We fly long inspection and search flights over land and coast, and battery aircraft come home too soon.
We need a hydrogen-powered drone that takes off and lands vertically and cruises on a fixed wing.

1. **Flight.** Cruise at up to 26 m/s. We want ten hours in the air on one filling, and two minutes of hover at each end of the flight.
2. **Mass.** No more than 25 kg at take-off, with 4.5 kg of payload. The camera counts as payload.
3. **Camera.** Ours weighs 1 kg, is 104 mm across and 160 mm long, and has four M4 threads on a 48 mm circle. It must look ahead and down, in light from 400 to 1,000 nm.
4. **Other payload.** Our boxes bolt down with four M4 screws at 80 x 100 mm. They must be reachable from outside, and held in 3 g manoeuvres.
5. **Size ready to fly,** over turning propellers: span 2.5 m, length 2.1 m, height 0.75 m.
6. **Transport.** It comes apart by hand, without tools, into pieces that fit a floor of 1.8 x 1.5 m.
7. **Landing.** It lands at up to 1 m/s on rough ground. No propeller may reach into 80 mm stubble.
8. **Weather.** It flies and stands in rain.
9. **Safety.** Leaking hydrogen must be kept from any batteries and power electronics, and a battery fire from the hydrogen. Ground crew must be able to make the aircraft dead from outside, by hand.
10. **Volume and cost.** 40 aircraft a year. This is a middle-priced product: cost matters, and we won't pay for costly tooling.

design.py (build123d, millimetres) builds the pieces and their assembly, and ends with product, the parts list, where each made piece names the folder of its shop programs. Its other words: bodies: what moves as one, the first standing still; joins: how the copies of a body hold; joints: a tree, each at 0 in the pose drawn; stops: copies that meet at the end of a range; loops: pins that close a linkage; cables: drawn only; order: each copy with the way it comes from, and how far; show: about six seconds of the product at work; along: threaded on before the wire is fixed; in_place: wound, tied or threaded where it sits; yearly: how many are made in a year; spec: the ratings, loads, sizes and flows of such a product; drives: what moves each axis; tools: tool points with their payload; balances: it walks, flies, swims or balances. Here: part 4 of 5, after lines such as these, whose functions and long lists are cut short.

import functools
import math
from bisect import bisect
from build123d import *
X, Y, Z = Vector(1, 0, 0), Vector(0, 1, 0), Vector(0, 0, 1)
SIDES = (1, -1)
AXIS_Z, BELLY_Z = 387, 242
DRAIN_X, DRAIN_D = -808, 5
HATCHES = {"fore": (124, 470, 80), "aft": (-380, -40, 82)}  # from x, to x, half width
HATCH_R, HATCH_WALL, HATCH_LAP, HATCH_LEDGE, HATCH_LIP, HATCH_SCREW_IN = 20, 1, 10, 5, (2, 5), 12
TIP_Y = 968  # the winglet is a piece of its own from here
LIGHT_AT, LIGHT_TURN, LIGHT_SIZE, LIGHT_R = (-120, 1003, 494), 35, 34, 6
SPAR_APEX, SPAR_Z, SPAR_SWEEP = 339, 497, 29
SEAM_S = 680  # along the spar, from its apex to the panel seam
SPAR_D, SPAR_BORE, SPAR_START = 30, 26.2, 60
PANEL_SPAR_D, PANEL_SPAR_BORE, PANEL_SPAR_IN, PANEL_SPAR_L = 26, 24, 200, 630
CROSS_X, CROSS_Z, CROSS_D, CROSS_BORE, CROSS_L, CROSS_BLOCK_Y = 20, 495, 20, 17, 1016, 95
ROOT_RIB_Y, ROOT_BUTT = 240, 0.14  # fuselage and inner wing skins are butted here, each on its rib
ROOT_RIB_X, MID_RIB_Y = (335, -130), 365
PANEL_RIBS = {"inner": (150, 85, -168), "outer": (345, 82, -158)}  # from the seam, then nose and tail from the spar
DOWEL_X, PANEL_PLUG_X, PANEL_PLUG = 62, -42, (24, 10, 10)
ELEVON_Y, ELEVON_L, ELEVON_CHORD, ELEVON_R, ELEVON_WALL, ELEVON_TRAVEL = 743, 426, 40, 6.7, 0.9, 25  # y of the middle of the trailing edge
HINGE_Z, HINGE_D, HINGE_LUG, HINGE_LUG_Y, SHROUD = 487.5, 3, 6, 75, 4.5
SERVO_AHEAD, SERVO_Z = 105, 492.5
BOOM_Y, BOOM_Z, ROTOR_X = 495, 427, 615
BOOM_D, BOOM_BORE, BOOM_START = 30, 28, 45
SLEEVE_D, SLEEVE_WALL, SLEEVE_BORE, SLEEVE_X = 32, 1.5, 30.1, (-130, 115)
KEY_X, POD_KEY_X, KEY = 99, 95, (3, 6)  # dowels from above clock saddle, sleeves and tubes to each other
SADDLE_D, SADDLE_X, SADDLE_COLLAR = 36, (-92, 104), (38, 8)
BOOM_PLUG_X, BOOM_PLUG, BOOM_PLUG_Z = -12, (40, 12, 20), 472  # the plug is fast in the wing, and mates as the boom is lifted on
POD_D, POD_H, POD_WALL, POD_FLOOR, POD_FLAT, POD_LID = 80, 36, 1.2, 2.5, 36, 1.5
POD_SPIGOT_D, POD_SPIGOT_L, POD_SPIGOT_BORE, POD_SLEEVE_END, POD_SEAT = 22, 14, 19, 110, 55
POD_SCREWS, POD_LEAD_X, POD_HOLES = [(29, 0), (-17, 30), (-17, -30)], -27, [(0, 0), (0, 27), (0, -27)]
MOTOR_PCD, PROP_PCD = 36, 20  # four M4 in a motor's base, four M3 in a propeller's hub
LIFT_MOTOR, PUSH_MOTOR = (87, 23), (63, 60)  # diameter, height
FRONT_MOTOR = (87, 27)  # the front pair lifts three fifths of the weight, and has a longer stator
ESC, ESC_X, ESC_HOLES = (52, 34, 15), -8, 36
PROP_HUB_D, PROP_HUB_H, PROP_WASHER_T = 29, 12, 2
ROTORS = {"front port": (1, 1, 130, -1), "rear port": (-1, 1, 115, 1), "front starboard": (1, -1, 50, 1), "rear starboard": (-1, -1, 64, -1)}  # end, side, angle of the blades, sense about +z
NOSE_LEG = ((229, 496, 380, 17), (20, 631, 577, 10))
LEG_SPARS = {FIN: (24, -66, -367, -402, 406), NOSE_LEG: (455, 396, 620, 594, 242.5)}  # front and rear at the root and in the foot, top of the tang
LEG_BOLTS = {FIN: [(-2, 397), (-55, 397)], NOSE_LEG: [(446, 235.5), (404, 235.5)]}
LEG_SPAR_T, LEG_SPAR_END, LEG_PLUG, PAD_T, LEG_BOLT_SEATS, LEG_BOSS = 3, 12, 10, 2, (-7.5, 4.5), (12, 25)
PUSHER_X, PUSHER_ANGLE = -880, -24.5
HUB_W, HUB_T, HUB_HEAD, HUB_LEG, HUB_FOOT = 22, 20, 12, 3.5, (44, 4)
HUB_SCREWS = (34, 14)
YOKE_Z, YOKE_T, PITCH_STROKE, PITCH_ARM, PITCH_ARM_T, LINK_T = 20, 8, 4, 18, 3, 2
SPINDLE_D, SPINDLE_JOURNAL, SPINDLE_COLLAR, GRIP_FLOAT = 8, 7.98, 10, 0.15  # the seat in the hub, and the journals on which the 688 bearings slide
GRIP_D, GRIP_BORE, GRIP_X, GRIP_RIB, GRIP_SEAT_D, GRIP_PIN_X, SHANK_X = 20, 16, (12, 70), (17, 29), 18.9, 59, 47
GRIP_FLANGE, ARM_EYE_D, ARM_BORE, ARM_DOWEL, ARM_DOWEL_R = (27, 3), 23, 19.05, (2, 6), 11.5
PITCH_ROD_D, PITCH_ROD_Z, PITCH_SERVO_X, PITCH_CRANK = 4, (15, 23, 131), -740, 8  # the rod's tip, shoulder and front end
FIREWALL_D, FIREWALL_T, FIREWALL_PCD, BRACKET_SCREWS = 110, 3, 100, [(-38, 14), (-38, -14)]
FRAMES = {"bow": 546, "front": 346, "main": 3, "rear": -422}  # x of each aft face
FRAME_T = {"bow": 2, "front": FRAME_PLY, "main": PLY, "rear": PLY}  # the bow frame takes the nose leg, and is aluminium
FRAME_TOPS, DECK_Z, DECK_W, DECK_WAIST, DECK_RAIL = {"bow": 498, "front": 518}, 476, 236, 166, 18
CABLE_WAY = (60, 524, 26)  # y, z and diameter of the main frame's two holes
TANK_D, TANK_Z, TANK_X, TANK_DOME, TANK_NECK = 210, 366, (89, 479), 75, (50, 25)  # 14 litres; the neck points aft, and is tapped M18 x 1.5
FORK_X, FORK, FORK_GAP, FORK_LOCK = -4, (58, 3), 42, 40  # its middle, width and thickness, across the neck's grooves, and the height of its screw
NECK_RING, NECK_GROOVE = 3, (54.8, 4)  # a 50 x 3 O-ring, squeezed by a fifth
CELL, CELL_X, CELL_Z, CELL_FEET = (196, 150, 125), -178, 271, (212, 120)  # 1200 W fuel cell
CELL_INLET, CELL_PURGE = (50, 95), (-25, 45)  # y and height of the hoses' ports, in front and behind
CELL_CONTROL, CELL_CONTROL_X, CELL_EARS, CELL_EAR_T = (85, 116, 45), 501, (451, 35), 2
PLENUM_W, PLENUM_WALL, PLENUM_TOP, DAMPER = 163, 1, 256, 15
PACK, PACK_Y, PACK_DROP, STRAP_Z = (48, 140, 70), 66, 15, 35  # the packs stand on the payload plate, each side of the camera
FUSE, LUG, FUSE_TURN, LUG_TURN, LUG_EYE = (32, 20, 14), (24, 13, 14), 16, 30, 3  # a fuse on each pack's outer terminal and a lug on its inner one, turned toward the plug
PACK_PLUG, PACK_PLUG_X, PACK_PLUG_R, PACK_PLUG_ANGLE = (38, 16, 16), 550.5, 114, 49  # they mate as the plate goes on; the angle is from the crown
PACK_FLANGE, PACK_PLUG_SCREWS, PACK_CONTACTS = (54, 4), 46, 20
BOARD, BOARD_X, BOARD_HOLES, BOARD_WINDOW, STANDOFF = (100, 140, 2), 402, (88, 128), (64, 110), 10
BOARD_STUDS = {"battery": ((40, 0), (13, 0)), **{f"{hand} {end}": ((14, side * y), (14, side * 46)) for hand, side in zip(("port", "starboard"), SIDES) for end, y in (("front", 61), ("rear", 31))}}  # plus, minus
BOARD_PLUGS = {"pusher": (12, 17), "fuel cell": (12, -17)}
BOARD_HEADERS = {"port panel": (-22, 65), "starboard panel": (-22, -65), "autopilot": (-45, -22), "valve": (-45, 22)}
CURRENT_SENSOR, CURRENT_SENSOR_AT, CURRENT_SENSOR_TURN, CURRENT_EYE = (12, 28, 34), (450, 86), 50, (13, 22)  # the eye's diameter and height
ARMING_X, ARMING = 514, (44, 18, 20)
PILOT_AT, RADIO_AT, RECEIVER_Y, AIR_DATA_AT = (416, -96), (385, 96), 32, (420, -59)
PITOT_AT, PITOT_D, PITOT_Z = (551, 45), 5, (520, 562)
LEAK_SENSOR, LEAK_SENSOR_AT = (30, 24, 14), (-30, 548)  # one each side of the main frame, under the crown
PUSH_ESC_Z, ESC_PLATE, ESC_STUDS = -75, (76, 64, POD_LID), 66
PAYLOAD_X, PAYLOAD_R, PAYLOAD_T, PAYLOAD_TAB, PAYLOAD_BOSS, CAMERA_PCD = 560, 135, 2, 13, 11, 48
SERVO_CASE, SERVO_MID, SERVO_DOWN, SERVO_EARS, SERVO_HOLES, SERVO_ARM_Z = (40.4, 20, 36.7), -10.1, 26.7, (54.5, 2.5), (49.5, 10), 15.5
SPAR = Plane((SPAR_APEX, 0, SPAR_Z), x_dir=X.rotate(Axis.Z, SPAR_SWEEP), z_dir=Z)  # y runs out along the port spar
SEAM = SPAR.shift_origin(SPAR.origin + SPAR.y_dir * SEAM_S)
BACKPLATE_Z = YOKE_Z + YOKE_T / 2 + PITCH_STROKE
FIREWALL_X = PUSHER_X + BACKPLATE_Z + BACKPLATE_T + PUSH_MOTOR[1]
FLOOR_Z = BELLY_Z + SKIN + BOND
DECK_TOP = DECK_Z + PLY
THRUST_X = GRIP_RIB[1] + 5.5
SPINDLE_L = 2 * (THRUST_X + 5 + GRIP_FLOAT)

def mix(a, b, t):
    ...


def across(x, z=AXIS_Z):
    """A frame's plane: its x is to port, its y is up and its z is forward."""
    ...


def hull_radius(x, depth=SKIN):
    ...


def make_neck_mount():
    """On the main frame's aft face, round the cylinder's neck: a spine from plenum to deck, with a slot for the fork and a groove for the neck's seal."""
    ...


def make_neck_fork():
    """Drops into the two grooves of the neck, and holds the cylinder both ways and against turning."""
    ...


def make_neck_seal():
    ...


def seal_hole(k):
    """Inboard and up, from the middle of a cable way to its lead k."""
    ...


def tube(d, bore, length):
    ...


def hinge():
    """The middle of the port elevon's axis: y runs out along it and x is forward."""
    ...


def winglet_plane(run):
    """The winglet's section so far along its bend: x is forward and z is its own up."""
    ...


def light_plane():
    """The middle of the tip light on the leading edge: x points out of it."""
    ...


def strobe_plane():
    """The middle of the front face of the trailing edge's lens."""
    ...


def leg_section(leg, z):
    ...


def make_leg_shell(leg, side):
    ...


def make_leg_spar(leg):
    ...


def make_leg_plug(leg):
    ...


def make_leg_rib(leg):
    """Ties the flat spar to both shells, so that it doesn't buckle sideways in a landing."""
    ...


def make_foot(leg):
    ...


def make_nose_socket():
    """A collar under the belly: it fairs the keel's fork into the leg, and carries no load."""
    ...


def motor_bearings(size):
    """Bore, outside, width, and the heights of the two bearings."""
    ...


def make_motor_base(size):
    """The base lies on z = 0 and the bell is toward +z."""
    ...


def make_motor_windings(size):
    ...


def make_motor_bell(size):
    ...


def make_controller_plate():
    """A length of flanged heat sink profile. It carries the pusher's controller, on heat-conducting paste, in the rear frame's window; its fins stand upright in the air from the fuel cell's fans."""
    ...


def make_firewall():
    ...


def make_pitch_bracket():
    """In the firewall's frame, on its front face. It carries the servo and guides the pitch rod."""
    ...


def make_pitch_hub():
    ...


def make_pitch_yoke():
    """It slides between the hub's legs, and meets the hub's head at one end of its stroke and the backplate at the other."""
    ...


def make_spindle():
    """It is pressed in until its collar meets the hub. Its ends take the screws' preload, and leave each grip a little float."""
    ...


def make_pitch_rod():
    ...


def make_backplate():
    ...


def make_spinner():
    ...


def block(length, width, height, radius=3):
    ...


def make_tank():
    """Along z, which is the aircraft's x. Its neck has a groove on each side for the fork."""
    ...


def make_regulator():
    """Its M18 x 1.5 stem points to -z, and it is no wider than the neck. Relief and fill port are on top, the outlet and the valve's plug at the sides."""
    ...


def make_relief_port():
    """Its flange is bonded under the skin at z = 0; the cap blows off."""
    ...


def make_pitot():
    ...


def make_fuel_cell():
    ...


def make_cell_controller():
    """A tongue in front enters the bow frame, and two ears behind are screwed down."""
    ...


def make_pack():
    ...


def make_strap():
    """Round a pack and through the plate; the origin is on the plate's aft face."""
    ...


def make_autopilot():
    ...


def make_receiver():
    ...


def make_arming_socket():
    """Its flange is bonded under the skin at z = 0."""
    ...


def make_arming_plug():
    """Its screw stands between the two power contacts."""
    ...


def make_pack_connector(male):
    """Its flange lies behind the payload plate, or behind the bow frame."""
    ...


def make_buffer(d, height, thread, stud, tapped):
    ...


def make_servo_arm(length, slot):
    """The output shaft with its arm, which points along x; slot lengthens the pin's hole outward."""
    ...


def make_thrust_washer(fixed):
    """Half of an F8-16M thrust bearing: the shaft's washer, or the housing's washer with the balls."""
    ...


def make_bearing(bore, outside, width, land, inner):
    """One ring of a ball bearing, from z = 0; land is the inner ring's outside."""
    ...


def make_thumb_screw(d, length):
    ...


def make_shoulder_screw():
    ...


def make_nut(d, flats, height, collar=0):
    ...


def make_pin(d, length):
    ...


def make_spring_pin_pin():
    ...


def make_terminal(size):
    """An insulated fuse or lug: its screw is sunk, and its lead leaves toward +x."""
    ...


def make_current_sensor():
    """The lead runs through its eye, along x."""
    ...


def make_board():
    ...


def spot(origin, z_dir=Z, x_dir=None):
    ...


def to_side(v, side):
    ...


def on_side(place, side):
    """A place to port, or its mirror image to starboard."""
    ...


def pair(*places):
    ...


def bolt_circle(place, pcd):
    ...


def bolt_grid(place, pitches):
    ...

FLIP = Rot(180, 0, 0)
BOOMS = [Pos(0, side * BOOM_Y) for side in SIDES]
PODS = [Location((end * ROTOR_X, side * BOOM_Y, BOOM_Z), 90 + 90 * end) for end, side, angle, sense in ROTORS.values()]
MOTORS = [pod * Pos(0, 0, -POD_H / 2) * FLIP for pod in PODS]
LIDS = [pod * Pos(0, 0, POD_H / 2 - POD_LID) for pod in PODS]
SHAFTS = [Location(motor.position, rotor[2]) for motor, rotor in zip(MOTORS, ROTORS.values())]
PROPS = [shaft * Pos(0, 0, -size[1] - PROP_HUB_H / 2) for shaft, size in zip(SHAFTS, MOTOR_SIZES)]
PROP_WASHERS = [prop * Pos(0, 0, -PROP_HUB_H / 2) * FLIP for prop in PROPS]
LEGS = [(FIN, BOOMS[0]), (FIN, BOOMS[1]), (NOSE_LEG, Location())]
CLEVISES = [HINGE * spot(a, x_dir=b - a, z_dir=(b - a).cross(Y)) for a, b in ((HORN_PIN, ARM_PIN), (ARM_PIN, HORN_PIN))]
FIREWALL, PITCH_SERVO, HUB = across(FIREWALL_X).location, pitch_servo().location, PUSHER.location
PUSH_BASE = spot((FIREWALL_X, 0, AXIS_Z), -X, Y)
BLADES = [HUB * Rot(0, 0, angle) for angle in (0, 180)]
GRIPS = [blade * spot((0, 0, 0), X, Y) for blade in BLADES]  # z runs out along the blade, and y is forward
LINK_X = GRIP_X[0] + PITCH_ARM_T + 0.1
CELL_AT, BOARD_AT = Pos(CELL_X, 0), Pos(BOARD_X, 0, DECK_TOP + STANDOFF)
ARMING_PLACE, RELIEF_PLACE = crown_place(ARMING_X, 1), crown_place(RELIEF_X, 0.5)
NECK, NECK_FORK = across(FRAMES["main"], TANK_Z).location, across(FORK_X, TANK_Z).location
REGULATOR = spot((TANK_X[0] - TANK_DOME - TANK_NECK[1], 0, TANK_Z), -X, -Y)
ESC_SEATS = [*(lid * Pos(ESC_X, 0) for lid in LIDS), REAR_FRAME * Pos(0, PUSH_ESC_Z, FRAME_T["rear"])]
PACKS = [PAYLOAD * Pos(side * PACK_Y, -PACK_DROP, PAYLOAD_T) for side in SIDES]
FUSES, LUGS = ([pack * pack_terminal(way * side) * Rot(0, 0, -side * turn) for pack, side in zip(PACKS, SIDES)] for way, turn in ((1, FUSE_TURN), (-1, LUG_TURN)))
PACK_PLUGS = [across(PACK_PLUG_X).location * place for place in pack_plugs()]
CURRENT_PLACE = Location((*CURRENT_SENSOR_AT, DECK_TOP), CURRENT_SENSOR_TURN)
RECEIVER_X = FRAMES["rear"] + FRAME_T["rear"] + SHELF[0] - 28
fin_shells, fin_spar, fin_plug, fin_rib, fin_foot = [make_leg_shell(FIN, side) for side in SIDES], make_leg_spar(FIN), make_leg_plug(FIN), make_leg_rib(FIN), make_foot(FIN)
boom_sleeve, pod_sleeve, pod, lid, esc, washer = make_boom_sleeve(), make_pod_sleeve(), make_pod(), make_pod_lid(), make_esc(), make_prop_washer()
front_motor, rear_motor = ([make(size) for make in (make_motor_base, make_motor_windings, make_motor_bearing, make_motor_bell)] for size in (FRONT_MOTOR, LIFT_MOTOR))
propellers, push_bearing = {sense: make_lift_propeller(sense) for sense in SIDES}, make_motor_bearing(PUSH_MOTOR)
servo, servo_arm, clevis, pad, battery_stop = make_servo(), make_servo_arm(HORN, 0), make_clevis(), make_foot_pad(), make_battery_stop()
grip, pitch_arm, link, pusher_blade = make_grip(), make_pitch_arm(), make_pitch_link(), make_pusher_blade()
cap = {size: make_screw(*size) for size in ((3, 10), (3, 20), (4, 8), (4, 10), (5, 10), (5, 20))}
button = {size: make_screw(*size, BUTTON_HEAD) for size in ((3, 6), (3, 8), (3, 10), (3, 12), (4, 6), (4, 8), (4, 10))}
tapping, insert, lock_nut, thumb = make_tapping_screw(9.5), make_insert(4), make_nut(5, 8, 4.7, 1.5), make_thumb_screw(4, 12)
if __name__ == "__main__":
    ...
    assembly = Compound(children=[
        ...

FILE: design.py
        *[boom * Pos(end * KEY_X, 0, BOOM_Z + d / 2 - KEY[1]) * make_pin(*KEY) for boom in BOOMS for end, d in zip(SIDES, (SADDLE_D, SLEEVE_D))],  # Boom dowel
        *[place * pod for place in PODS],  # Pod
        *[place * lid for place in LIDS],  # Pod lid
        *[place * Pos(x, y, POD_LID) * button[3, 10] for place in LIDS for x, y in POD_SCREWS],  # Lid screw
        *[place * esc for place in ESC_SEATS],  # Motor controller
        *[place * Pos(way * ESC_HOLES / 2, 0, POD_LID) * button[3, 8] for place in ESC_SEATS for way in SIDES],  # Controller screw
        *[place * front_motor[0] for place in MOTORS[::2]],  # Front motor base
        *[place * front_motor[1] for place in MOTORS[::2]],  # Front motor windings
        *[place * Pos(0, 0, z) * front_motor[2] for place in MOTORS[::2] for z in motor_bearings(FRONT_MOTOR)[3]],  # Front motor bearing
        *[place * FLIP * front_motor[3] for place in SHAFTS[::2]],  # Front motor bell
        *[place * rear_motor[0] for place in MOTORS[1::2]],  # Lift motor base
        *[place * rear_motor[1] for place in MOTORS[1::2]],  # Lift motor windings
        *[place * Pos(0, 0, z) * rear_motor[2] for place in MOTORS[1::2] for z in motor_bearings(LIFT_MOTOR)[3]],  # Lift motor bearing
        *[place * FLIP * rear_motor[3] for place in SHAFTS[1::2]],  # Lift motor bell
        *[place * cap[4, 8] for at in PODS for place in bolt_circle(at * Pos(0, 0, POD_FLOOR - POD_H / 2), MOTOR_PCD)],  # Lift motor screw
        *[place * propellers[1] for place, rotor in zip(PROPS, ROTORS.values()) if rotor[3] > 0],  # Anticlockwise propeller
        *[place * propellers[-1] for place, rotor in zip(PROPS, ROTORS.values()) if rotor[3] < 0],  # Clockwise propeller
        *[place * washer for place in PROP_WASHERS],  # Propeller washer
        *[place * cap[3, 20] for at in PROP_WASHERS for place in bolt_circle(at * Pos(0, 0, PROP_WASHER_T), PROP_PCD)],  # Propeller screw

        *[boom * fin_shells[0] for boom in BOOMS],  # Port fin shell
        *[boom * fin_shells[1] for boom in BOOMS],  # Starboard fin shell
        *[boom * fin_spar for boom in BOOMS],  # Fin spar
        *[boom * fin_plug for boom in BOOMS],  # Fin plug
        *[boom * fin_rib for boom in BOOMS],  # Fin rib
        *[boom * fin_foot for boom in BOOMS],  # Fin foot
        Location() * make_leg_shell(NOSE_LEG, 1),  # Port nose leg shell
        Location() * make_leg_shell(NOSE_LEG, -1),  # Starboard nose leg shell
        Location() * make_leg_spar(NOSE_LEG),  # Nose leg spar
        Location() * make_leg_plug(NOSE_LEG),  # Nose leg plug
        Location() * make_leg_rib(NOSE_LEG),  # Nose leg rib
        Location() * make_foot(NOSE_LEG),  # Nose foot
        Location() * make_nose_socket(),  # Nose socket
        *[at * Pos(mix(*leg_section(leg, PAD_T)[1:3], 0.37), 0) * pad for leg, at in LEGS],  # Foot pad
        *[at * spot((x, LEG_BOLT_SEATS[0], z), -Y, X) * cap[5, 20] for leg, at in LEGS for x, z in LEG_BOLTS[leg]],  # Leg bolt
        *[at * spot((x, LEG_BOLT_SEATS[1], z), Y, X) * lock_nut for leg, at in LEGS for x, z in LEG_BOLTS[leg]],  # Leg nut

        FIREWALL * make_firewall(),  # Firewall
        *[place * FLIP * cap[4, 10] for place in bolt_circle(FIREWALL, FIREWALL_PCD)],  # Firewall screw
        PUSH_BASE * make_motor_base(PUSH_MOTOR),  # Pusher motor base
        PUSH_BASE * make_motor_windings(PUSH_MOTOR),  # Pusher motor windings
        *[PUSH_BASE * Pos(0, 0, z) * push_bearing for z in motor_bearings(PUSH_MOTOR)[3]],  # Pusher motor bearing
        HUB * Pos(0, 0, FIREWALL_X - PUSHER_X) * FLIP * make_motor_bell(PUSH_MOTOR),  # Pusher motor bell
        *[place * cap[4, 8] for place in bolt_circle(FIREWALL * Pos(0, 0, FIREWALL_T), MOTOR_PCD)],  # Pusher motor screw
        ESC_SEATS[-1] * make_controller_plate(),  # Controller plate
        *[ESC_SEATS[-1] * Pos(way * ESC_STUDS / 2, 0, -FRAME_T["rear"]) * FLIP * button[3, 12] for way in SIDES],  # Plate screw
        *[ESC_SEATS[-1] * Pos(way * ESC_STUDS / 2, 0, ESC_PLATE[2]) * make_nut(3, 5.5, 2.4, 1.6) for way in SIDES],  # Plate nut
        FIREWALL * Pos(0, 0, FIREWALL_T) * make_pitch_bracket(),  # Pitch bracket
        *[FIREWALL * Pos(x, y, FIREWALL_T) * FLIP * insert for x, y in BRACKET_SCREWS],  # Bracket insert
        *[FIREWALL * Pos(x, y) * FLIP * cap[4, 10] for x, y in BRACKET_SCREWS],  # Bracket screw
        PITCH_SERVO * Rot(0, 0, -90) * make_servo_arm(PITCH_CRANK, 1.5),  # Pitch servo arm
        HUB * make_pitch_rod(),  # Pitch rod
        HUB * Pos(0, 0, PITCH_ROD_Z[1] - 4) * make_bearing(3, 10, 4, 5.2, True),  # Rod bearing inner ring
        HUB * Pos(0, 0, PITCH_ROD_Z[1] - 4) * make_bearing(3, 10, 4, 5.2, False),  # Rod bearing outer ring
        HUB * Pos(0, 0, PITCH_ROD_Z[1] - 4) * FLIP * make_nut(3, 5.5, 2.4),  # Rod nut
        HUB * Pos(0, 0, YOKE_Z) * make_pitch_yoke(),  # Pitch yoke
        HUB * make_pitch_hub(),  # Pitch hub
        HUB * Pos(0, 0, BACKPLATE_Z) * make_backplate(),  # Backplate
        *[place * FLIP * cap[3, 10] for place in bolt_grid(HUB * Pos(0, 0, BACKPLATE_Z - HUB_FOOT[1]), HUB_SCREWS)],  # Hub screw
        GRIPS[0] * make_spindle(),  # Spindle
        GRIPS[1] * Pos(0, 0, HUB_W / 2) * tube(SPINDLE_COLLAR, SPINDLE_D, GRIP_X[0] - HUB_W / 2),  # Hub shim
        *[place * grip for place in GRIPS],  # Grip
        *[place * Pos(0, 0, z) * make_bearing(8, 16, 5, 10.6, True) for place in GRIPS for z in (GRIP_X[0], GRIP_RIB[1])],  # Grip bearing inner ring
        *[place * Pos(0, 0, z) * make_bearing(8, 16, 5, 10.6, False) for place in GRIPS for z in (GRIP_X[0], GRIP_RIB[1])],  # Grip bearing outer ring
        *[place * Pos(0, 0, THRUST_X - 0.5) * tube(15.9, 13, 0.5) for place in GRIPS],  # Grip shim
        *[place * Pos(0, 0, THRUST_X) * make_thrust_washer(False) for place in GRIPS],  # Thrust bearing cage
        *[place * Pos(0, 0, SPINDLE_L / 2 - 1.5) * make_thrust_washer(True) for place in GRIPS],  # Thrust bearing washer
        *[place * Pos(0, 0, SPINDLE_L / 2) * tube(12, 4.3, 1) for place in GRIPS],  # Spindle washer
        *[place * Pos(0, 0, SPINDLE_L / 2 + 1) * cap[4, 8] for place in GRIPS],  # Spindle screw
        *[place * Pos(0, 0, GRIP_X[0]) * pitch_arm for place in GRIPS],  # Pitch arm
        *[place * Pos(ARM_DOWEL_R, 0, GRIP_X[0]) * make_pin(*ARM_DOWEL) for place in GRIPS],  # Arm dowel
        *[place * Location((PITCH_ARM, YOKE_Z / 2, LINK_X), 90) * link for place in GRIPS],  # Pitch link
        *[place * Pos(PITCH_ARM, y, LINK_X + LINK_T + 0.1) * make_shoulder_screw() for place in GRIPS for y in (0, YOKE_Z)],  # Link screw
        *[place * pusher_blade for place in BLADES],  # Pusher blade
        *[place * spot((GRIP_PIN_X, GRIP_D / 2, 0), Y, -Z) * make_spring_pin_pin() for place in BLADES],  # Blade pin
        HUB * make_spinner(),  # Spinner
        HUB * Pos(0, 0, -HUB_HEAD - 3) * FLIP * button[4, 8],  # Spinner screw

        across(0, TANK_Z).location * make_tank(),  # Hydrogen cylinder
        REGULATOR * make_regulator(),  # Regulator
        NECK * make_neck_mount(),  # Neck mount
        NECK * Pos(0, 0, -NECK_GROOVE[1] / 2) * make_neck_seal(),  # Neck seal
        NECK_FORK * make_neck_fork(),  # Neck fork
        NECK_FORK * Pos(0, FORK_LOCK, FORK[1] / 2) * FLIP * insert,  # Fork insert
        NECK_FORK * Pos(0, FORK_LOCK, -FORK[1] / 2) * FLIP * make_thumb_screw(4, 10),  # Fork screw
        RELIEF_PLACE * make_relief_port(),  # Relief port
        CELL_AT * Pos(0, 0, CELL_Z) * make_fuel_cell(),  # Fuel cell
        *[place * insert for place in bolt_grid(CELL_AT * Pos(0, 0, PLENUM_TOP), CELL_FEET)],  # Damper insert
        *[place * make_buffer(DAMPER, DAMPER, 4, 10, 6) for place in bolt_grid(CELL_AT * Pos(0, 0, PLENUM_TOP), CELL_FEET)],  # Damper
        *[place * cap[4, 8] for place in bolt_grid(CELL_AT * Pos(0, 0, CELL_Z + 3), CELL_FEET)],  # Fuel cell screw
        Pos(CELL_CONTROL_X, 0, DECK_TOP) * make_cell_controller(),  # Cell controller
        *[place * button[4, 6] for place in pair(Pos(*CELL_EARS, DECK_TOP + CELL_EAR_T))],  # Cell controller screw
        *[place * make_pack() for place in PACKS],  # Battery
        *[place * Location((0, end * PACK[1] / 2, 0), 90 - 90 * end) * battery_stop for place in PACKS for end in SIDES],  # Battery stop
        *[place * Pos(0, way * STRAP_Z, -PAYLOAD_T) * make_strap() for place in PACKS for way in SIDES],  # Battery strap
        *[place * make_terminal(FUSE) for place in FUSES],  # Main fuse
        *[place * make_terminal(LUG) for place in LUGS],  # Pack lug
        *[place * Pos(0, 0, LUG_EYE) * cap[5, 10] for place in FUSES + LUGS],  # Terminal screw
        *[place * make_pack_connector(True) for place in PACK_PLUGS],  # Pack plug
        *[place * make_pack_connector(False) for place in PACK_PLUGS],  # Pack socket
        *[place * Pos(way * PACK_PLUG_SCREWS / 2, 0, x - PACK_PLUG_X) * button[3, 6] for x in (FRAMES["bow"] + FRAME_T["bow"], PAYLOAD_X + PAYLOAD_T) for place in PACK_PLUGS for way in SIDES],  # Connector screw
        CURRENT_PLACE * make_current_sensor(),  # Current sensor
        BOARD_AT * make_board(),  # Distribution board
        *[place * make_nut(3, 5.5, STANDOFF) for place in bolt_grid(BOARD_AT * Pos(0, 0, -STANDOFF), BOARD_HOLES)],  # Standoff
        *[place * button[3, 6] for place in bolt_grid(BOARD_AT * Pos(0, 0, BOARD[2]), BOARD_HOLES)],  # Board screw
        *[place * FLIP * button[3, 8] for place in bolt_grid(Pos(BOARD_X, 0, DECK_Z), BOARD_HOLES)],  # Standoff screw
        Pos(*PILOT_AT, DECK_TOP) * make_autopilot(),  # Autopilot
        Pos(*RADIO_AT, DECK_TOP) * block(60, 36, 14),  # Radio
        *[across(FRAMES["main"], 0).location * Pos(*LEAK_SENSOR_AT, z) * block(*LEAK_SENSOR) for z in (-LEAK_SENSOR[2], FRAME_T["main"])],  # Leak sensor
        *[place * make_receiver() for place in pair(Pos(RECEIVER_X, RECEIVER_Y, DECK_TOP))],  # Satellite receiver
        Pos(*AIR_DATA_AT, FLOOR_Z) * block(24, 26, 12),  # Air data sensor
        Pos(*PITOT_AT, PITOT_Z[0]) * make_pitot(),  # Pitot
        ARMING_PLACE * make_arming_socket(),  # Arming socket
        ARMING_PLACE * make_arming_plug(),  # Arming plug
        ARMING_PLACE * Pos(0, 0, 12) * make_thumb_screw(4, 25),  # Arming screw
    ])


# ---------------------------------------------------------------- Lists for the product

HANDS = {"Port": 1, "Starboard": -1}
PALE, GREY = "#d9dcd6 paint", "#3a3d40 plastic"
NYLON, ANODISED, SATIN = "#d8d8d4 plastic", "#35383b anodised aluminium", "#74787a anodised aluminium"
CARBON = "#17181a plastic"
TRUNK = [(FRAMES["front"], 44, 531), (270, 78, 524), (190, 92, 520), (100, 86, 521), (FRAMES["main"], *CABLE_WAY[:2])]  # the harness, beside the payload bay


def xyz(v):
    return [round(c, 4) for c in Vector(v)]


def copies(name, count=1, lot=0):
    """The names of a piece's copies; lot picks the second, third ... set of so many."""
    return [f"{name}-{lot * count + k + 1}" for k in range(count)]


def named(*names):
    return [copy for name in names for copy in (named(*name) if isinstance(name, list) else [name if name[-1].isdigit() else name + "-1"])]


def made(material, finish, *names):
    return {name: {"folder": name.lower().replace(" ", "_"), "material": material, "finish": finish} for name in names}


def bought(what, *names, **more):
    return {name: {"bought": what, **more} for name in names}


def carbon_tube(name, d, bore, length, more=""):
    return bought(f"roll-wrapped carbon fibre tube {d} x {bore}, ground outside, {length} long{more}", name, finish=CARBON, material="carbon fibre", grams=round(1.55e-3 * math.pi / 4 * (d * d - bore * bore) * length))


def thread(d, start, end, male=False):
    return {"male": male, "d": d, "pitch": {2.5: 0.45, 3: 0.5, 4: 0.7, 5: 0.8, 18: 1.5}[d], "from": xyz(start), "to": xyz(end)}


def tapped(d, places, depth):
    return [thread(d, place.position, place.position + Z * depth) for place in places]


def thumb_screw(d, length, *names):
    return bought(f"knurled thumb screw M{d} x {length}, head 12 x 5, with nylon locking patch", *names, finish="blackened steel", material="stainless steel 303", threads=[thread(d, (0, 0, 0), (0, 0, -length), True)])


def motor(name, what, size, grams, holes):
    return {**bought(what, name + " base", finish=ANODISED, grams=grams[0], threads=tapped(4, bolt_circle(Location(), MOTOR_PCD), 7)),
            **bought(what, name + " windings", finish="copper", grams=grams[1]), **bought(what, name + " bearing", finish="steel", grams=grams[2]),
            **bought(what, name + " bell", finish="#1c1d1f anodised aluminium", grams=grams[3], threads=tapped(3, holes, -5.5 if size == PUSH_MOTOR else -6.5))}


def pack_connector(name, face):
    return bought("touch-proof blind-mate panel connector V-0 with floating contacts, two 8 mm and ten signal, 80 V 300 A peak", name, finish="black plastic", grams=24,
                  threads=tapped(3, [Pos(way * PACK_PLUG_SCREWS / 2, 0, face - PACK_PLUG_X) for way in SIDES], -PACK_FLANGE[1]))


def joined(how, first, *others):
    return [[*named(first), other, how] for other in named(*others)]


def each_joined(how, firsts, others):
    return [[a, b, how] for a, b in zip(named(firsts), named(others))]


def put(way, travel, *names, **more):
    return {"put": named(*names), "from": xyz(way), "travel": travel, **more}


def put_by(path, *names, **more):
    return {"put": named(*names), "path": [xyz(move) for move in path], **more}


def group(name, first, *steps):
    return {"group": name, "steps": [{"put": named(first)}, *steps]}


def put_group(name, way, travel, **more):
    return {"put": ["@" + name], "from": xyz(way), "travel": travel, **more}


def axis_of(place, side=1):
    at = Plane(on_side(place, side))
    return {"at": xyz(at.origin), "axis": xyz(at.z_dir)}


def motor_copies(name, k):
    return [*copies(name + " base", 1, k), *copies(name + " windings", 1, k), *copies(name + " bearing", 2, k), *copies(name + " bell", 1, k)]


def lift_motor(k):
    """The name of rotor k's motor."""
    return "Lift motor" if k % 2 else "Front motor", k // 2


def propeller(k):
    senses = [rotor[3] for rotor in ROTORS.values()]
    return f"{'Anticlockwise' if senses[k] > 0 else 'Clockwise'} propeller-{senses[:k + 1].count(senses[k])}"


def leg_names(k):
    """Two shells, spar, plug, rib and foot."""
    if k < 2:
        return [f"{name}-{k + 1}" for name in ("Port fin shell", "Starboard fin shell", "Fin spar", "Fin plug", "Fin rib", "Fin foot")]
    return named("Port nose leg shell", "Starboard nose leg shell", "Nose leg spar", "Nose leg plug", "Nose leg rib", "Nose foot")


def leg_joins(k):
    port, starboard, spar, plug, rib, foot = leg_names(k)
    return [*joined("glue", plug, spar, port, starboard), *joined("glue", rib, spar, port, starboard), *joined("glue", foot, spar, port, starboard, f"Foot pad-{k + 1}"), [port, starboard, "glue"]]


def leg_steps(k):
    port, starboard, spar, plug, rib, foot = leg_names(k)
    leg = LEGS[k][0]
    down = Vector(LEG_SPARS[leg][2] + LEG_SPARS[leg][3] - LEG_SPARS[leg][0] - LEG_SPARS[leg][1], 0, 2 * (LEG_SPAR_END - leg[0][0])).normalized()
    return [group(f"leg {k + 1}", spar, put(down, 600, plug), put(down, 320, rib), put(down, 50, foot), put(Y, 30, port), put(-Y, 30, starboard), put(-Z, 10, f"Foot pad-{k + 1}")),
            put_group(f"leg {k + 1}", -Z, 60), put(Y, 30, copies("Leg nut", 2, k)), put(-Y, 40, copies("Leg bolt", 2, k))]


def wing_joins(k, hand):
    n, skins, inner = k + 1, *([f"{hand} {half} {part} skin" for half in ("upper", "lower")] for part in ("panel", "inner"))
    ribs = [f"Root rib-{n}", f"Mid rib-{n}", f"Inner boom rib-{n}", f"Outer boom rib-{n}"]
    frame = [f"{hand} panel root", f"Inner panel rib-{n}", f"Outer panel rib-{n}", f"{hand} winglet"]
    return [*joined("glue", f"Centre spar-{n}", "Spar joiner", ribs, f"{hand} end rib"), *joined("glue", "Cross tube", ribs, f"Tube block-{n}"), *joined("glue", f"Tube block-{n}", "Main frame", "Fore deck"),
            *(join for skin in inner for join in joined("glue", skin, ribs, f"{hand} end rib", f"{hand} inner strip")), *joined("glue", *inner), *joined("glue", f"Boom block-{n}", ribs[2:], "Cross tube", f"Boom plug-{n}"),
            *(join for skin in ("Upper skin", "Lower skin") for join in joined("glue", skin, *(f"{hand} {which} strip" for which in ("tail", "waist", "nose")))),
            *joined("glue", "Upper skin", inner[0]), *joined("glue", "Lower skin", inner[1]), *joined("glue", f"Fuselage rib-{n}", "Upper skin", "Lower skin", ribs[0], f"Centre spar-{n}", "Cross tube"),
            *joined("press", f"{hand} end rib", f"Panel insert-{n}"), *joined("glue", f"{hand} end rib", f"Panel socket-{n}"), *joined("glue", frame[0], f"Panel plug-{n}", f"Panel dowel-{n}"),
            *joined("glue", f"Panel spar-{n}", frame), *(join for skin in skins for join in joined("glue", skin, frame, f"Hinge spar-{n}", f"{hand} panel strip")), *joined("glue", skins[0], skins[1], f"{hand} servo frame"),
            *joined("glue", f"Hinge spar-{n}", f"Hinge rod-{n}"), *joined("glue", frame[3], f"{hand} light lens", f"{hand} strobe lens"),
            *joined("glue", f"{hand} light lens", f"Tip light-{n}"), *joined("glue", f"{hand} strobe lens", f"Strobe-{n}"), *each_joined("press", copies("Clevis", 2, k), copies("Clevis pin", 2, k))]


def spar_steps(k, hand):
    n, out = k + 1, to_side(SPAR.y_dir, HANDS[hand])
    outward, (outer, inner) = Y * HANDS[hand], copies("Rib grommet", 2, k)
    return [*(put(outward, 300, f"{rib}-{n}") for rib in ("Fuselage rib", "Root rib", "Mid rib")),
            group(f"{hand} boom ribs", f"Boom block-{n}", put(-Z, 40, f"Boom plug-{n}"),
                  *(step for rib, grommet, way in ((f"Inner boom rib-{n}", inner, -outward), (f"Outer boom rib-{n}", outer, outward)) for step in (put(way, 15, rib), put(way, 15, grommet)))),
            put_group(f"{hand} boom ribs", outward, 60), put(out, SEAM_S, f"Centre spar-{n}"),
            group(f"{hand} end rib", f"{hand} end rib", put(-Z, 20, f"Panel insert-{n}"), put(out, 20, f"Panel socket-{n}")), put_group(f"{hand} end rib", out, 50)]


def panel_steps(k, hand):
    n, side = k + 1, HANDS[hand]
    out, ahead, along, light = (to_side(v, side) for v in (SPAR.y_dir, hinge().x_dir, hinge().y_dir, light_plane().x_dir))
    rod_way = to_side(Plane(CLEVISES[0]).x_dir, side)
    return [group(f"{hand} panel", f"Panel spar-{n}",
                  group(f"{hand} root", f"{hand} panel root", put(-out, 30, f"Panel plug-{n}", f"Panel dowel-{n}")), put_group(f"{hand} root", -out, 240),
                  put(out, 300, f"Inner panel rib-{n}"), put(out, 120, f"Outer panel rib-{n}"),
                  group(f"{hand} light", f"{hand} light lens", put(-light, 25, f"Tip light-{n}")), group(f"{hand} strobe", f"{hand} strobe lens", put(X, 10, f"Strobe-{n}")),
                  put(out, 60, f"{hand} winglet"), put_group(f"{hand} light", light, 50), put_group(f"{hand} strobe", -X, 50), put(-Z, 60, f"{hand} lower panel skin"), put(Z, 60, f"{hand} panel strip"),
                  group(f"{hand} elevon", f"Hinge spar-{n}", put(-ahead, 30, f"Elevon-{n}"), put(along, 460, f"Hinge rod-{n}")), put_group(f"{hand} elevon", Z, 60),
                  group(f"{hand} top", f"{hand} upper panel skin", put(-Z, 40, f"{hand} servo frame")), put_group(f"{hand} top", Z, 200),
                  group(f"{hand} servo", f"{hand} servo cover", put(-Z, 50, f"Servo-{n}", f"Elevon servo arm-{n}"), put(along, 50, copies("Servo screw", 4, k))), put_group(f"{hand} servo", Z, 60),
                  put(Z, 30, copies("Cover screw", 2, k)),
                  group(f"{hand} pushrod", f"Pushrod-{n}", *(put(rod_way * way, 15, copies(name, 2, k)[end]) for name in ("Clevis nut", "Clevis") for end, way in enumerate((-1, 1)))),
                  put_group(f"{hand} pushrod", Z, 30), put(along, 15, copies("Clevis pin", 2, k))),
            put_group(f"{hand} panel", out, PANEL_SPAR_IN + 30), put(Z, 50, f"Panel screw-{n}")]


def boom_joins(k):
    n, tubes, dowels = k + 1, copies("Boom tube", 2, k), copies("Boom dowel", 2, k)
    return [*joined("glue", f"Saddle-{n}", f"Boom sleeve-{n}", f"Boom socket-{n}"), *joined("press", f"Saddle-{n}", copies("Boom insert", 2, k)), *joined("glue", f"Boom sleeve-{n}", tubes, dowels),
            *(join for name in ("Boom tube", "Pod", "Pod dowel") for join in each_joined("glue", copies("Pod sleeve", 2, k), copies(name, 2, k)))]


def pod_steps(k, end):
    n = k + 1
    return [put(X * end, 100, f"Boom tube-{n}"), put(X * end, 70, f"Pod sleeve-{n}"), put(Z, 20, f"Boom dowel-{n}", f"Pod dowel-{n}"), put(X * end, 30, f"Pod-{n}"),
            put(-Z, 30, motor_copies(*lift_motor(k))), put(Z, 50, copies("Lift motor screw", 4, k)),
            group(f"lid {n}", f"Pod lid-{n}", put(-Z, 20, f"Motor controller-{n}"), put(Z, 20, copies("Controller screw", 2, k))), put_group(f"lid {n}", Z, 30), put(Z, 20, copies("Lid screw", 3, k))]


def boom_steps(k):
    n = k + 1
    return [group(f"boom {n}", f"Saddle-{n}", put(Y, 30, copies("Boom insert", 2, k)), put(X, 260, f"Boom sleeve-{n}"), put(Z, 50, f"Boom socket-{n}"), *pod_steps(2 * k, 1), *pod_steps(2 * k + 1, -1), *leg_steps(k)),
            put_group(f"boom {n}", -Z, 80), put(-Y, 40, copies("Boom screw", 2, k))]


def grip_steps(k):
    n, out = k + 1, Plane(GRIPS[k]).z_dir
    inner, outer = copies("Grip bearing inner ring", 2, k), copies("Grip bearing outer ring", 2, k)
    return [group(f"grip {n}", f"Grip-{n}", put(-out, 15, f"Pitch arm-{n}"), put(-out, 15, f"Arm dowel-{n}"), put(-out, 15, inner[0], outer[0]), put(out, 50, inner[1], outer[1]), put(out, 50, f"Grip shim-{n}")),
            put_group(f"grip {n}", out, 30), put(out, 50, f"Thrust bearing cage-{n}", f"Thrust bearing washer-{n}"), put(out, 50, f"Spindle washer-{n}"), put(out, 50, f"Spindle screw-{n}"),
            put(out, 30, f"Pitch link-{n}"), put(out, 30, copies("Link screw", 2, k)), put(out, 40, f"Pusher blade-{n}"), put(Plane(GRIPS[k]).x_dir, 30, f"Blade pin-{n}")]


def hatch_step(which):
    front = HATCHES[which][1] - HATCH_LEDGE
    return put_by([(-10, 0, hull_radius(front - 10) - hull_radius(front)), (0, 0, 40)], which.capitalize() + " hatch", turn={"at": [front, 0, AXIS_Z + hull_radius(front, 0)], "axis": xyz(Y), "angle": 3})


def cable(d, finish, *points, side=1):
    """Through the points. At an axis it follows that; at any other point, the arc through that point and its neighbours."""
    places = [to_side(point.position if isinstance(point, Axis) else point, side) for point in points]
    steps = [(b - a) / (b - a).length ** 2 for a, b in zip(places, places[1:])]
    ways = [to_side(point.direction, side) if isinstance(point, Axis) else a + b for point, a, b in zip(points, steps[:1] + steps, steps + steps[-1:])]
    return {"d": d, "finish": finish + " rubber", "through": [["airframe", xyz(place), xyz(way.normalized())] for place, way in zip(places, ways)]}


def socket(name, dx=0, dy=0):
    """Where a lead rises from one of the board's plugs."""
    x, y = {**BOARD_PLUGS, **BOARD_HEADERS}[name]
    return Axis(BOARD_AT.position + Vector(x + dx, y + dy, BOARD[2] + 6), Z)


def stud(name, pole, way, height=9):
    """Where a lead's lug is bolted to one of the board's terminals."""
    return Axis(BOARD_AT.position + Vector(*BOARD_STUDS[name][pole], BOARD[2] + height), way)


def pack_contact(x, along, out, way):
    """Where a lead leaves or enters the face x of the port packs' connector: along is outboard, and out is away from the cylinder."""
    return Axis(Vector(PACK_PLUGS[0] * Vertex(along, out, x - PACK_PLUG_X)), X * way)


def shifted(points, by):
    return [Vector(point) + by for point in points]


def beside(points, left, up=0):
    """One lead's way in a bundle."""
    points = [Vector(point) for point in points]
    return [p + Z.cross(b - a).normalized() * left + Z * up for a, p, b in zip(points[:1] + points, points, points[1:] + points[-1:])]


def trunk(k):
    """Lead k's way to the main frame and through its hole in the seal."""
    left, up, _ = seal_hole(k)
    return [*beside(TRUNK, left, up)[:-1], *(Axis(Vector(TRUNK[-1]) + (x, -left, up), -X) for x in (6, -4))]

def wing_cables(side):
    """From the board over the spar, through the ribs and under the cross tube to the boom's plug and the panel's; then to servo and lights."""
    way = [(FRAMES["front"], 76, 524), (272, 114, 518), (200, 162, 504), (128, ROOT_RIB_Y, 497), (70, MID_RIB_Y, 488), (26, 410, 480.5), (-2, 442, 481)]
    down = [(BOOM_PLUG_X, BOOM_Y - BOOM_PLUG[1] / 2 - y, BOOM_PLUG_Z + BOOM_PLUG[2] - 3) for y in (14, 0)]
    plug = [SEAM.from_local_coords((PANEL_PLUG_X, s, 0)) for s in (-45, -PANEL_PLUG[2], PANEL_PLUG[2] + 0.5, 60, PANEL_RIBS["inner"][0])]
    servo = [*plug[2:], *(hinge().from_local_coords((SERVO_AHEAD + 10, y, SERVO_Z - HINGE_Z)) for y in (-85, -SERVO_ARM_Z - SERVO_DOWN))]
    tip = [*(SEAM.from_local_coords(p) for p in ((-24, 240, -4), (-24, 300, -4), (-32, PANEL_RIBS["outer"][0], -1))), Vector(-252, TIP_Y - 14, SPAR_Z - 1), Vector(-258, TIP_Y + 8, SPAR_Z - 1)]
    pairs = [(4.5, "red", "rear", 0, 0.2, 9, 38.5, 10.5), (4.5, "black", "rear", 1, -0.4, 8, 45, 5.6), (5.5, "black", "front", 1, 0.3, 13, 52, 0.2), (5.5, "red", "front", 0, 0, 9, 59.5, -5.8)]
    return [*(cable(d, colour, stud("port " + end, pole, (-1, turn, 0.15), height), (385, y, 510), *beside(way + down, left), side=side) for d, colour, end, pole, turn, height, y, left in pairs),
            cable(2.5, "white", socket("port panel", 4), (380, 68, 512), *beside(way + down, -10.3), side=side),
            cable(4, "grey", socket("port panel", -4), (372, 72, 512), *beside(way, -14), (-3, BOOM_Y - 16, 499.5), (-6, BOOM_Y + 14, 500.5), *plug[:2], side=side),
            *(cable(1.3, colour, *shifted(servo, Z * z), side=side) for colour, z in (("brown", -1.3), ("red", 0), ("orange", 1.3))),
            cable(2, "white", *shifted(plug[2:], Z * 3), *tip, (-235, TIP_Y + 22, 497), (-195, TIP_Y + 18, 496), (-176, TIP_Y + 8, 495), *(light_plane().from_local_coords((-LIGHT_SIZE - x, 0, 0)) for x in (9, 0)), side=side),
            cable(2, "white", *shifted(plug[2:], Z * -3), *shifted(tip, Z * -2), *(winglet_plane(run).origin + X * x for run, x in ((45, -300), (85, -360), (125, -425))), *(strobe_plane().from_local_coords((x, 0, 0)) for x in (30, 0)), side=side)]


def boom_cables(side):
    """A pair and a signal lead from the saddle's socket along each tube to its controller, and three phases from there through the pod's floor to the motor."""
    leads, top, face = [], BOOM_PLUG_Z - BOOM_PLUG[2], ROTOR_X - ESC_X - ESC[0] / 2
    for end, gauge in zip(SIDES, (5.5, 4.5)):
        for d, colour, x, y, z in ((gauge, "red", 12.5, 4.2, 3), (gauge, "black", 6.5, -4.2, -3), (2.5, "white", 2, 0, -7.5)):
            start, bend = Vector(BOOM_PLUG_X + x * end, BOOM_Y, top), top - BOOM_Z - z
            leads.append(cable(d, colour, Axis(start, -Z), Axis(start + (bend * end, 0, -bend), X * end), Axis((200 * end, BOOM_Y + y, BOOM_Z + z), X * end), Axis((face * end, BOOM_Y + y, BOOM_Z + 4.3), X * end), side=side))
        for phase in ((X * 2.8).rotate(Axis.Z, 120 * k) for k in range(3)):
            leads.append(cable(4.5, "black", *(phase + ((ROTOR_X - POD_LEAD_X) * end, BOOM_Y, BOOM_Z + z) for z in (POD_H / 2 - POD_LID - ESC[2], -POD_H / 2)), side=side))
    return leads


def battery_cables():
    """16 mm2. Ahead of the fire wall, from each pack's fuse and lug to its plug; behind it, from the sockets to the board, and in series through the arming socket."""
    front, rear, half = PACK_PLUG_X + PACK_PLUG[2], PACK_PLUG_X - PACK_PLUG[2], PACK_CONTACTS / 2
    fuse, lug = (Plane(places[0] * Pos(size[0] - size[1] / 2, 0, size[2] - 5)) for places, size in ((FUSES, FUSE), (LUGS, LUG)))
    arming, eye = ARMING_PLACE.position + Z * (9 - ARMING[2]), Plane(CURRENT_PLACE * Pos(0, 0, CURRENT_EYE[1]))
    control = Vector(CELL_CONTROL_X - 25, CELL_CONTROL[1] / 2, DECK_TOP + 8)
    leads = [cable(8, "red", pack_contact(rear, half, 0, -1), (502, 100, 466), (475, 103, 491), Axis(eye.origin, -eye.x_dir), (441, 48, 506), stud("battery", 0, -Y, 15)),
             cable(8, "black", pack_contact(rear, half, 0, -1), (500, 92, 470), (474, 82, 496), (451, 62, 506), (439, 32, 506), stud("battery", 1, (-1, -0.6, 0), 15), side=-1),
             cable(3, "green", Axis(eye.origin + eye.y_dir * -CURRENT_SENSOR[1] / 2 - Z * 14, -eye.y_dir), Axis(control - X * 7, -Y))]
    for side, colour in zip(SIDES, ("red", "black")):
        leads += [cable(8, colour, Axis(fuse.origin, fuse.x_dir), pack_contact(front, half, 0, -1), side=side),
                  cable(8, "blue", Axis(lug.origin, lug.x_dir + Z * 0.45), pack_contact(front, -half, 0, -1), side=side),
                  cable(8, "blue", pack_contact(rear, -half, 0, -1), Axis((499, 75, 504), (0, -0.2, 1)), (503, 59, 532), Axis(arming + (-2, ARMING[1] / 2, 0), -Y), side=side),
                  cable(2, "green", Axis((front + 20, PACK_Y + 6, AXIS_Z - PACK_DROP + PACK[1] / 2), (-0.3, 0.2, 1)), pack_contact(front, 2, -4.5, -1), side=side),
                  cable(2, "green", pack_contact(rear, 0, -4.5, -1), (500, 80, 466), Axis(control + X * 4, -Y), side=side)]
    return leads


def power_cables():
    """To port: the pusher's feed and phases, and the fuel cell's pair and control lead."""
    rear, esc, face = FRAMES["rear"], ESC_SEATS[-1].position - X * ESC[2], CELL_CONTROL_X - CELL_CONTROL[0] / 2
    to_pusher = [(-45, 64, 526), (-120, 98, 490), (-300, 104, 410), *((rear - 25 + p.X, 50 + p.Y, 337 - 6 * k) for k, p in enumerate(Y.rotate(Axis.Z, 45 * k) * 34 for k in range(5))), esc + Y * 16]
    return [*(cable(4.5, colour, socket("pusher", dx), (392, 20, 528 + z), *trunk(k), *shifted(to_pusher, Z * z)) for colour, dx, k, z in (("red", 3.6, 3, 2.5), ("black", -3.6, 4, -2.5))),
            *(cable(4.5, colour, socket("fuel cell", dx), Axis((face - 22, -17, z), X), (face, -17, z)) for colour, dx, z in (("red", 3.6, 515), ("black", -3.6, 521))),
            *(cable(4.5, "black", *shifted([esc, esc + (-50, 0, 4), (-680, 0, 345), (FIREWALL_X + 20, 0, AXIS_Z - 30), (FIREWALL_X, 0, AXIS_Z - 29)], Y * y)) for y in (-4.7, 0, 4.7)),
            *(cable(d, colour, (face, y, 514), (425, y + 3, 525), *trunk(k), (-36, y + 22, 496), (-46, y, 430), (-62, y, 392), (CELL_X + CELL[0] / 2, y, 386))
              for d, colour, y, k in ((5.5, "red", 28, 0), (5.5, "black", 35, 1), (4, "grey", 42, 2))),
            cable(3, "yellow", ARMING_PLACE * Vertex(-ARMING[0] / 2, 5, -12), (476, 5, 538), (468, 5, DECK_TOP + CELL_CONTROL[2]))]


def signal_cables():
    """To starboard, and drawn here as if to port: from the autopilot aft through the main frame; then those that stay in the nose."""
    pilot, rear = Vector(PILOT_AT[0] - 47, -PILOT_AT[1], DECK_TOP + 9), FRAMES["rear"]
    def aft(left, up):
        return beside([pilot - Y * 14, (FRAMES["front"] + 2, 76, 498), (322, 66, 511)], left, up)
    flank, leak = [(-110, 98, 490), (-290, 102, 460)], Vector(FRAMES["main"], -LEAK_SENSOR_AT[0], LEAK_SENSOR_AT[1] - LEAK_SENSOR[1] / 2)
    esc, valve = ESC_SEATS[-1].position - X * ESC[2], to_side(REGULATOR * Vertex(24, 0, 28), -1)
    return [*(cable(d, colour, *points, side=-1) for d, colour, points in (
                (3, "black", [*aft(-3.3, 1.7), *trunk(2)[1:], *shifted(flank, Z * 5), (-335, 70, 478), (RECEIVER_X + 18, RECEIVER_Y + 18, DECK_TOP + 6)]),
                (3, "orange", [*aft(-3.3, -1.7), *trunk(1)[1:], *flank, (rear, 76, 420), (-600, 45, 395), (PITCH_SERVO_X + 60, 30, 380), (PITCH_SERVO_X + 10, 30, 379)]),
                (2.5, "white", [*aft(0, -1.7), *trunk(0)[1:], *shifted(flank, Z * -8), (rear + 20, 90, 360), (rear - 8, 78, 338), (rear - 30, 45, 320), (rear - 26, 22, 313), esc + Y * 16]),
                (3, "black", [*aft(3.3, 1.7), *beside(TRUNK[1:4], 12), (50, 50, 520), leak + (22, 6, -10), leak + X * 10]),
                (3, "black", [*aft(0, 1.7), *trunk(3)[1:], Axis(leak + (-30, 15, 0), (0, -1, 0.3)), Axis(leak + (-LEAK_SENSOR[2], 0, 5), X)]),
                (4, "red", [socket("valve", 0, -2 * BOARD_HEADERS["valve"][1]), (350, -12, 522), (318, 24, 526), *trunk(4)[1:], (-30, 56, 502), (-39, 58, 420), valve + (0, 26, 14), Axis(valve, -Y)]))),
            cable(3, "black", *((RECEIVER_X, side * (RECEIVER_Y - 25), DECK_TOP + 6) for side in SIDES)),
            cable(5, "grey", socket("autopilot"), (360, -29, 520), (368, -58, 535), (375, -88, 518), (376, -93, DECK_TOP + 17)),
            cable(3, "black", (400, -88, DECK_TOP + 32), (398, -62, 534), (396, 0, 545), (396, 62, 536), (396, 90, 510), (396, 94, DECK_TOP + 14)),
            cable(3, "green", Axis((CELL_CONTROL_X - CELL_CONTROL[0] / 2, -44, 518), -X), (438, -62, 522), Axis((PILOT_AT[0] + 18, -88, DECK_TOP + 17), -Z)),
            cable(3, "white", Axis((RADIO_AT[0] + 30, 108, DECK_TOP + 7), X), (470, 114, 484), (505, 106, 480), pack_contact(PACK_PLUG_X - PACK_PLUG[2], 0, 4.5, 1)),
            cable(3, "white", pack_contact(PACK_PLUG_X + PACK_PLUG[2], -2, -4.5, 1), (583, 66, 452), (586, 34, 450), Axis((PAYLOAD_X + 26, 6, AXIS_Z + 33.5), -Z)),
            cable(3, "black", (420, -118, DECK_TOP + 9), (420, -138, 470), (420, -142, 400), (420, -125, 310), (AIR_DATA_AT[0], -90, 262), (AIR_DATA_AT[0], AIR_DATA_AT[1] - 13, FLOOR_Z + 7))]


def hoses():
    outlet, relief = (Vector(REGULATOR * Vertex(*port)) for port in ((-24, 0, 28), (0, 24, 14)))
    inlet, purge = Vector(CELL_X + CELL[0] / 2 + 10, CELL_INLET[0], CELL_Z + CELL_INLET[1]), Vector(CELL_X - CELL[0] / 2 - 8, CELL_PURGE[0], CELL_Z + CELL_PURGE[1])
    drain, mast = Vector(DRAIN_X, 0, AXIS_Z - hull_radius(DRAIN_X, 0)), Vector(*PITOT_AT, PITOT_Z[0])
    ring = [Vector(PITOT_AT[0], 0, TANK_Z) + Z.rotate(Axis.X, angle) * 113 for angle in (0, 25, 50)]  # clear of the cylinder's way out
    return [cable(6, "blue", outlet, outlet + Y, inlet + X * 6.5, inlet),  # feed
            cable(6, "silver", relief, relief + Z * 40, *(RELIEF_PLACE * Vertex(0, 0, z) for z in (-50, -16))),  # relief, overboard at the crown
            cable(4, "blue", purge, (-340, -50, 322), (FRAMES["rear"], -72, 328), (-600, -45, 335), (FIREWALL_X + 20, -11, 347), (FIREWALL_X - 3, -7, 346), drain + Z * 3, drain - Z * 2),  # purge, overboard behind all intakes
            cable(3, "clear", Axis(mast, -Z), (PITOT_AT[0], 28, 492), *ring, (552, -117, 411), (545, -132, 396), (535, -136, 384), (480, -115, 300), (452, -72, 256), (AIR_DATA_AT[0] + 12, AIR_DATA_AT[1], FLOOR_Z + 7))]  # pitot


FRONT_MOTOR_NAME = "brushless outrunner motor 8112, 150 rpm/V, 14S, 66 A peak, 3.4 N m for 3 minutes"
LIFT_MOTOR_NAME = "brushless outrunner motor 8108, 150 rpm/V, 14S, 48 A peak, 2.4 N m for 3 minutes"
PUSH_MOTOR_NAME = "brushless outrunner motor 6360 with hollow shaft, 120 rpm/V, 14S, 44 A peak, 2 N m"
SERVO_NAME = "waterproof digital servo in a standard case, metal gears 300:1, 24 V, 0.9 A stalled, 2 N m"
PITCH_SWING, BLADE_SWING = round(math.degrees(math.atan(PITCH_STROKE / PITCH_CRANK))) - 2, 13  # the servo halts before the yoke meets its stops
ROTOR_JOINTS = [name + " rotor" for name in ROTORS]

product = {
    "name": "Hydrogen fuel cell VTOL aircraft",
    "yearly": 40,
    "pieces": {
        **made("ABS", PALE, "Lower skin", "Upper skin", *(f"{hand} {half} {part} skin" for hand in HANDS for half in ("upper", "lower") for part in ("inner", "panel"))),
        **made("ABS", CARBON, *(f"{hand} {leg} shell" for hand in HANDS for leg in ("fin", "nose leg"))),
        **made("PC", "#0b0c0d smoked plastic", "Dome"),
        **made("PA12", PALE, "Fore hatch", "Aft hatch", "Tail rim", "Elevon", *(f"{hand} {name}" for hand in HANDS for name in ("winglet", "servo cover"))),
        **made("PA12", GREY, "Saddle", "Nose socket", "Fin foot", "Nose foot", "Spinner"),
        **made("PA12", NYLON, "Fore hatch rim", "Aft hatch rim", "Dome ring", "Nose ring", "Neck mount", "Cradle", "Plenum", "Spar block", "Tube block", "Boom block", "Hinge spar", "Fin plug", "Nose leg plug", "Fin rib", "Nose leg rib", "Pitch bracket",
               *(f"{hand} {name}" for hand in HANDS for name in ("end rib", "panel root", "servo frame", "tail strip", "waist strip", "nose strip", "inner strip", "panel strip"))),
        **made("resin", "#15181a plastic", "Port light lens", "Starboard light lens"),
        **made("resin", "clear", "Port strobe lens", "Starboard strobe lens"),
        **made("plywood", "plywood", "Front frame", "Main frame", "Rear frame", "Power deck", "Fore deck", "Deck rail", "Aft deck", "Battery stop", "Fuselage rib", "Root rib", "Mid rib", "Inner panel rib", "Outer panel rib"),
        **made("aluminium 7075-T6", "aluminium", "Bow frame", "Keel", "Neck fork", "Inner boom rib", "Outer boom rib", "Fin spar", "Nose leg spar", "Pitch hub", "Pitch yoke", "Pitch arm", "Pitch link"),
        **made("aluminium 7075-T6", ANODISED, "Grip"),
        **made("aluminium 6061-T6", "aluminium", "Spar joiner", "Tail ring", "Firewall", "Backplate", "Payload plate"),
        **made("aluminium 6063-T6", ANODISED, "Controller plate"),
        **made("aluminium 6061-T6", ANODISED, "Boom sleeve", "Propeller washer"),
        **made("aluminium 6061-T6", SATIN, "Pod sleeve", "Pod", "Pod lid"),
        **made("stainless steel 303", "stainless steel", "Spindle", "Pitch rod"),
        **made("rubber EPDM", "black rubber", "Foot pad", "Port harness seal", "Starboard harness seal"),
        **made("felt", "white felt", "Fire blanket"),
        **made("foam", "black foam", "Air seal"),
        **made("FR4", "green", "Distribution board"),
        **carbon_tube("Centre spar", SPAR_D, SPAR_BORE, SEAM_S - SPAR_START),
        **carbon_tube("Panel spar", PANEL_SPAR_D, PANEL_SPAR_BORE, PANEL_SPAR_L),
        **bought(f"pultruded carbon fibre rod {HINGE_D} mm, {ELEVON_L + 1 + 2 * HINGE_LUG} long", "Hinge rod", finish=CARBON, material="carbon fibre", grams=5),
        **carbon_tube("Cross tube", CROSS_D, CROSS_BORE, CROSS_L),
        **carbon_tube("Boom tube", BOOM_D, BOOM_BORE, ROTOR_X - POD_SEAT - BOOM_START, ", with two dowel holes in line"),
        **motor("Front motor", FRONT_MOTOR_NAME, FRONT_MOTOR, (50, 215, 6, 125), bolt_circle(Pos(0, 0, FRONT_MOTOR[1]), PROP_PCD)),
        **motor("Lift motor", LIFT_MOTOR_NAME, LIFT_MOTOR, (45, 145, 6, 100), bolt_circle(Pos(0, 0, LIFT_MOTOR[1]), PROP_PCD)),
        **motor("Pusher motor", PUSH_MOTOR_NAME, PUSH_MOTOR, (45, 290, 10, 165), bolt_grid(Pos(0, 0, PUSH_MOTOR[1]), HUB_SCREWS)),
        **bought("brushless motor controller 14S, 80 A, potted, with a settable current limit", "Motor controller", finish="black plastic", grams=75, threads=tapped(3, [Pos(way * ESC_HOLES / 2, 0) for way in SIDES], -8)),
        **bought("carbon propeller 25 x 8.5 inch, anticlockwise", "Anticlockwise propeller", finish=CARBON, material="carbon fibre", grams=68),
        **bought("carbon propeller 25 x 8.5 inch, clockwise", "Clockwise propeller", finish=CARBON, material="carbon fibre", grams=68),
        **bought("carbon blade for a 22 inch variable-pitch propeller, shank 16", "Pusher blade", finish=CARBON, material="carbon fibre", grams=40),
        **bought(SERVO_NAME, "Servo", finish="black plastic", grams=56),
        **bought(SERVO_NAME, "Elevon servo arm", "Pitch servo arm", finish="aluminium", grams=4),
        **bought("aluminium clevis M3 for a pressed 2 mm pin", "Clevis", finish="aluminium", grams=1, threads=[thread(3, (8, 0, 0), (16, 0, 0))]),
        **bought("type IV hydrogen cylinder 14 l, 350 bar, full, with a grooved boss for a neck mount, M18 x 1.5", "Hydrogen cylinder", finish=CARBON, material="carbon fibre", grams=4600,
                 threads=[thread(18, (0, 0, TANK_X[0] - TANK_DOME), (0, 0, TANK_X[0] - TANK_DOME - TANK_NECK[1]))]),
        **bought("hydrogen regulator 350 to 0.9 bar with 12 V normally closed valve, pressure sensor, piped thermal relief, fill port and quick couplings", "Regulator", finish="aluminium", grams=315,
                 threads=[thread(18, (0, 0, 0), (0, 0, -20), True)]),
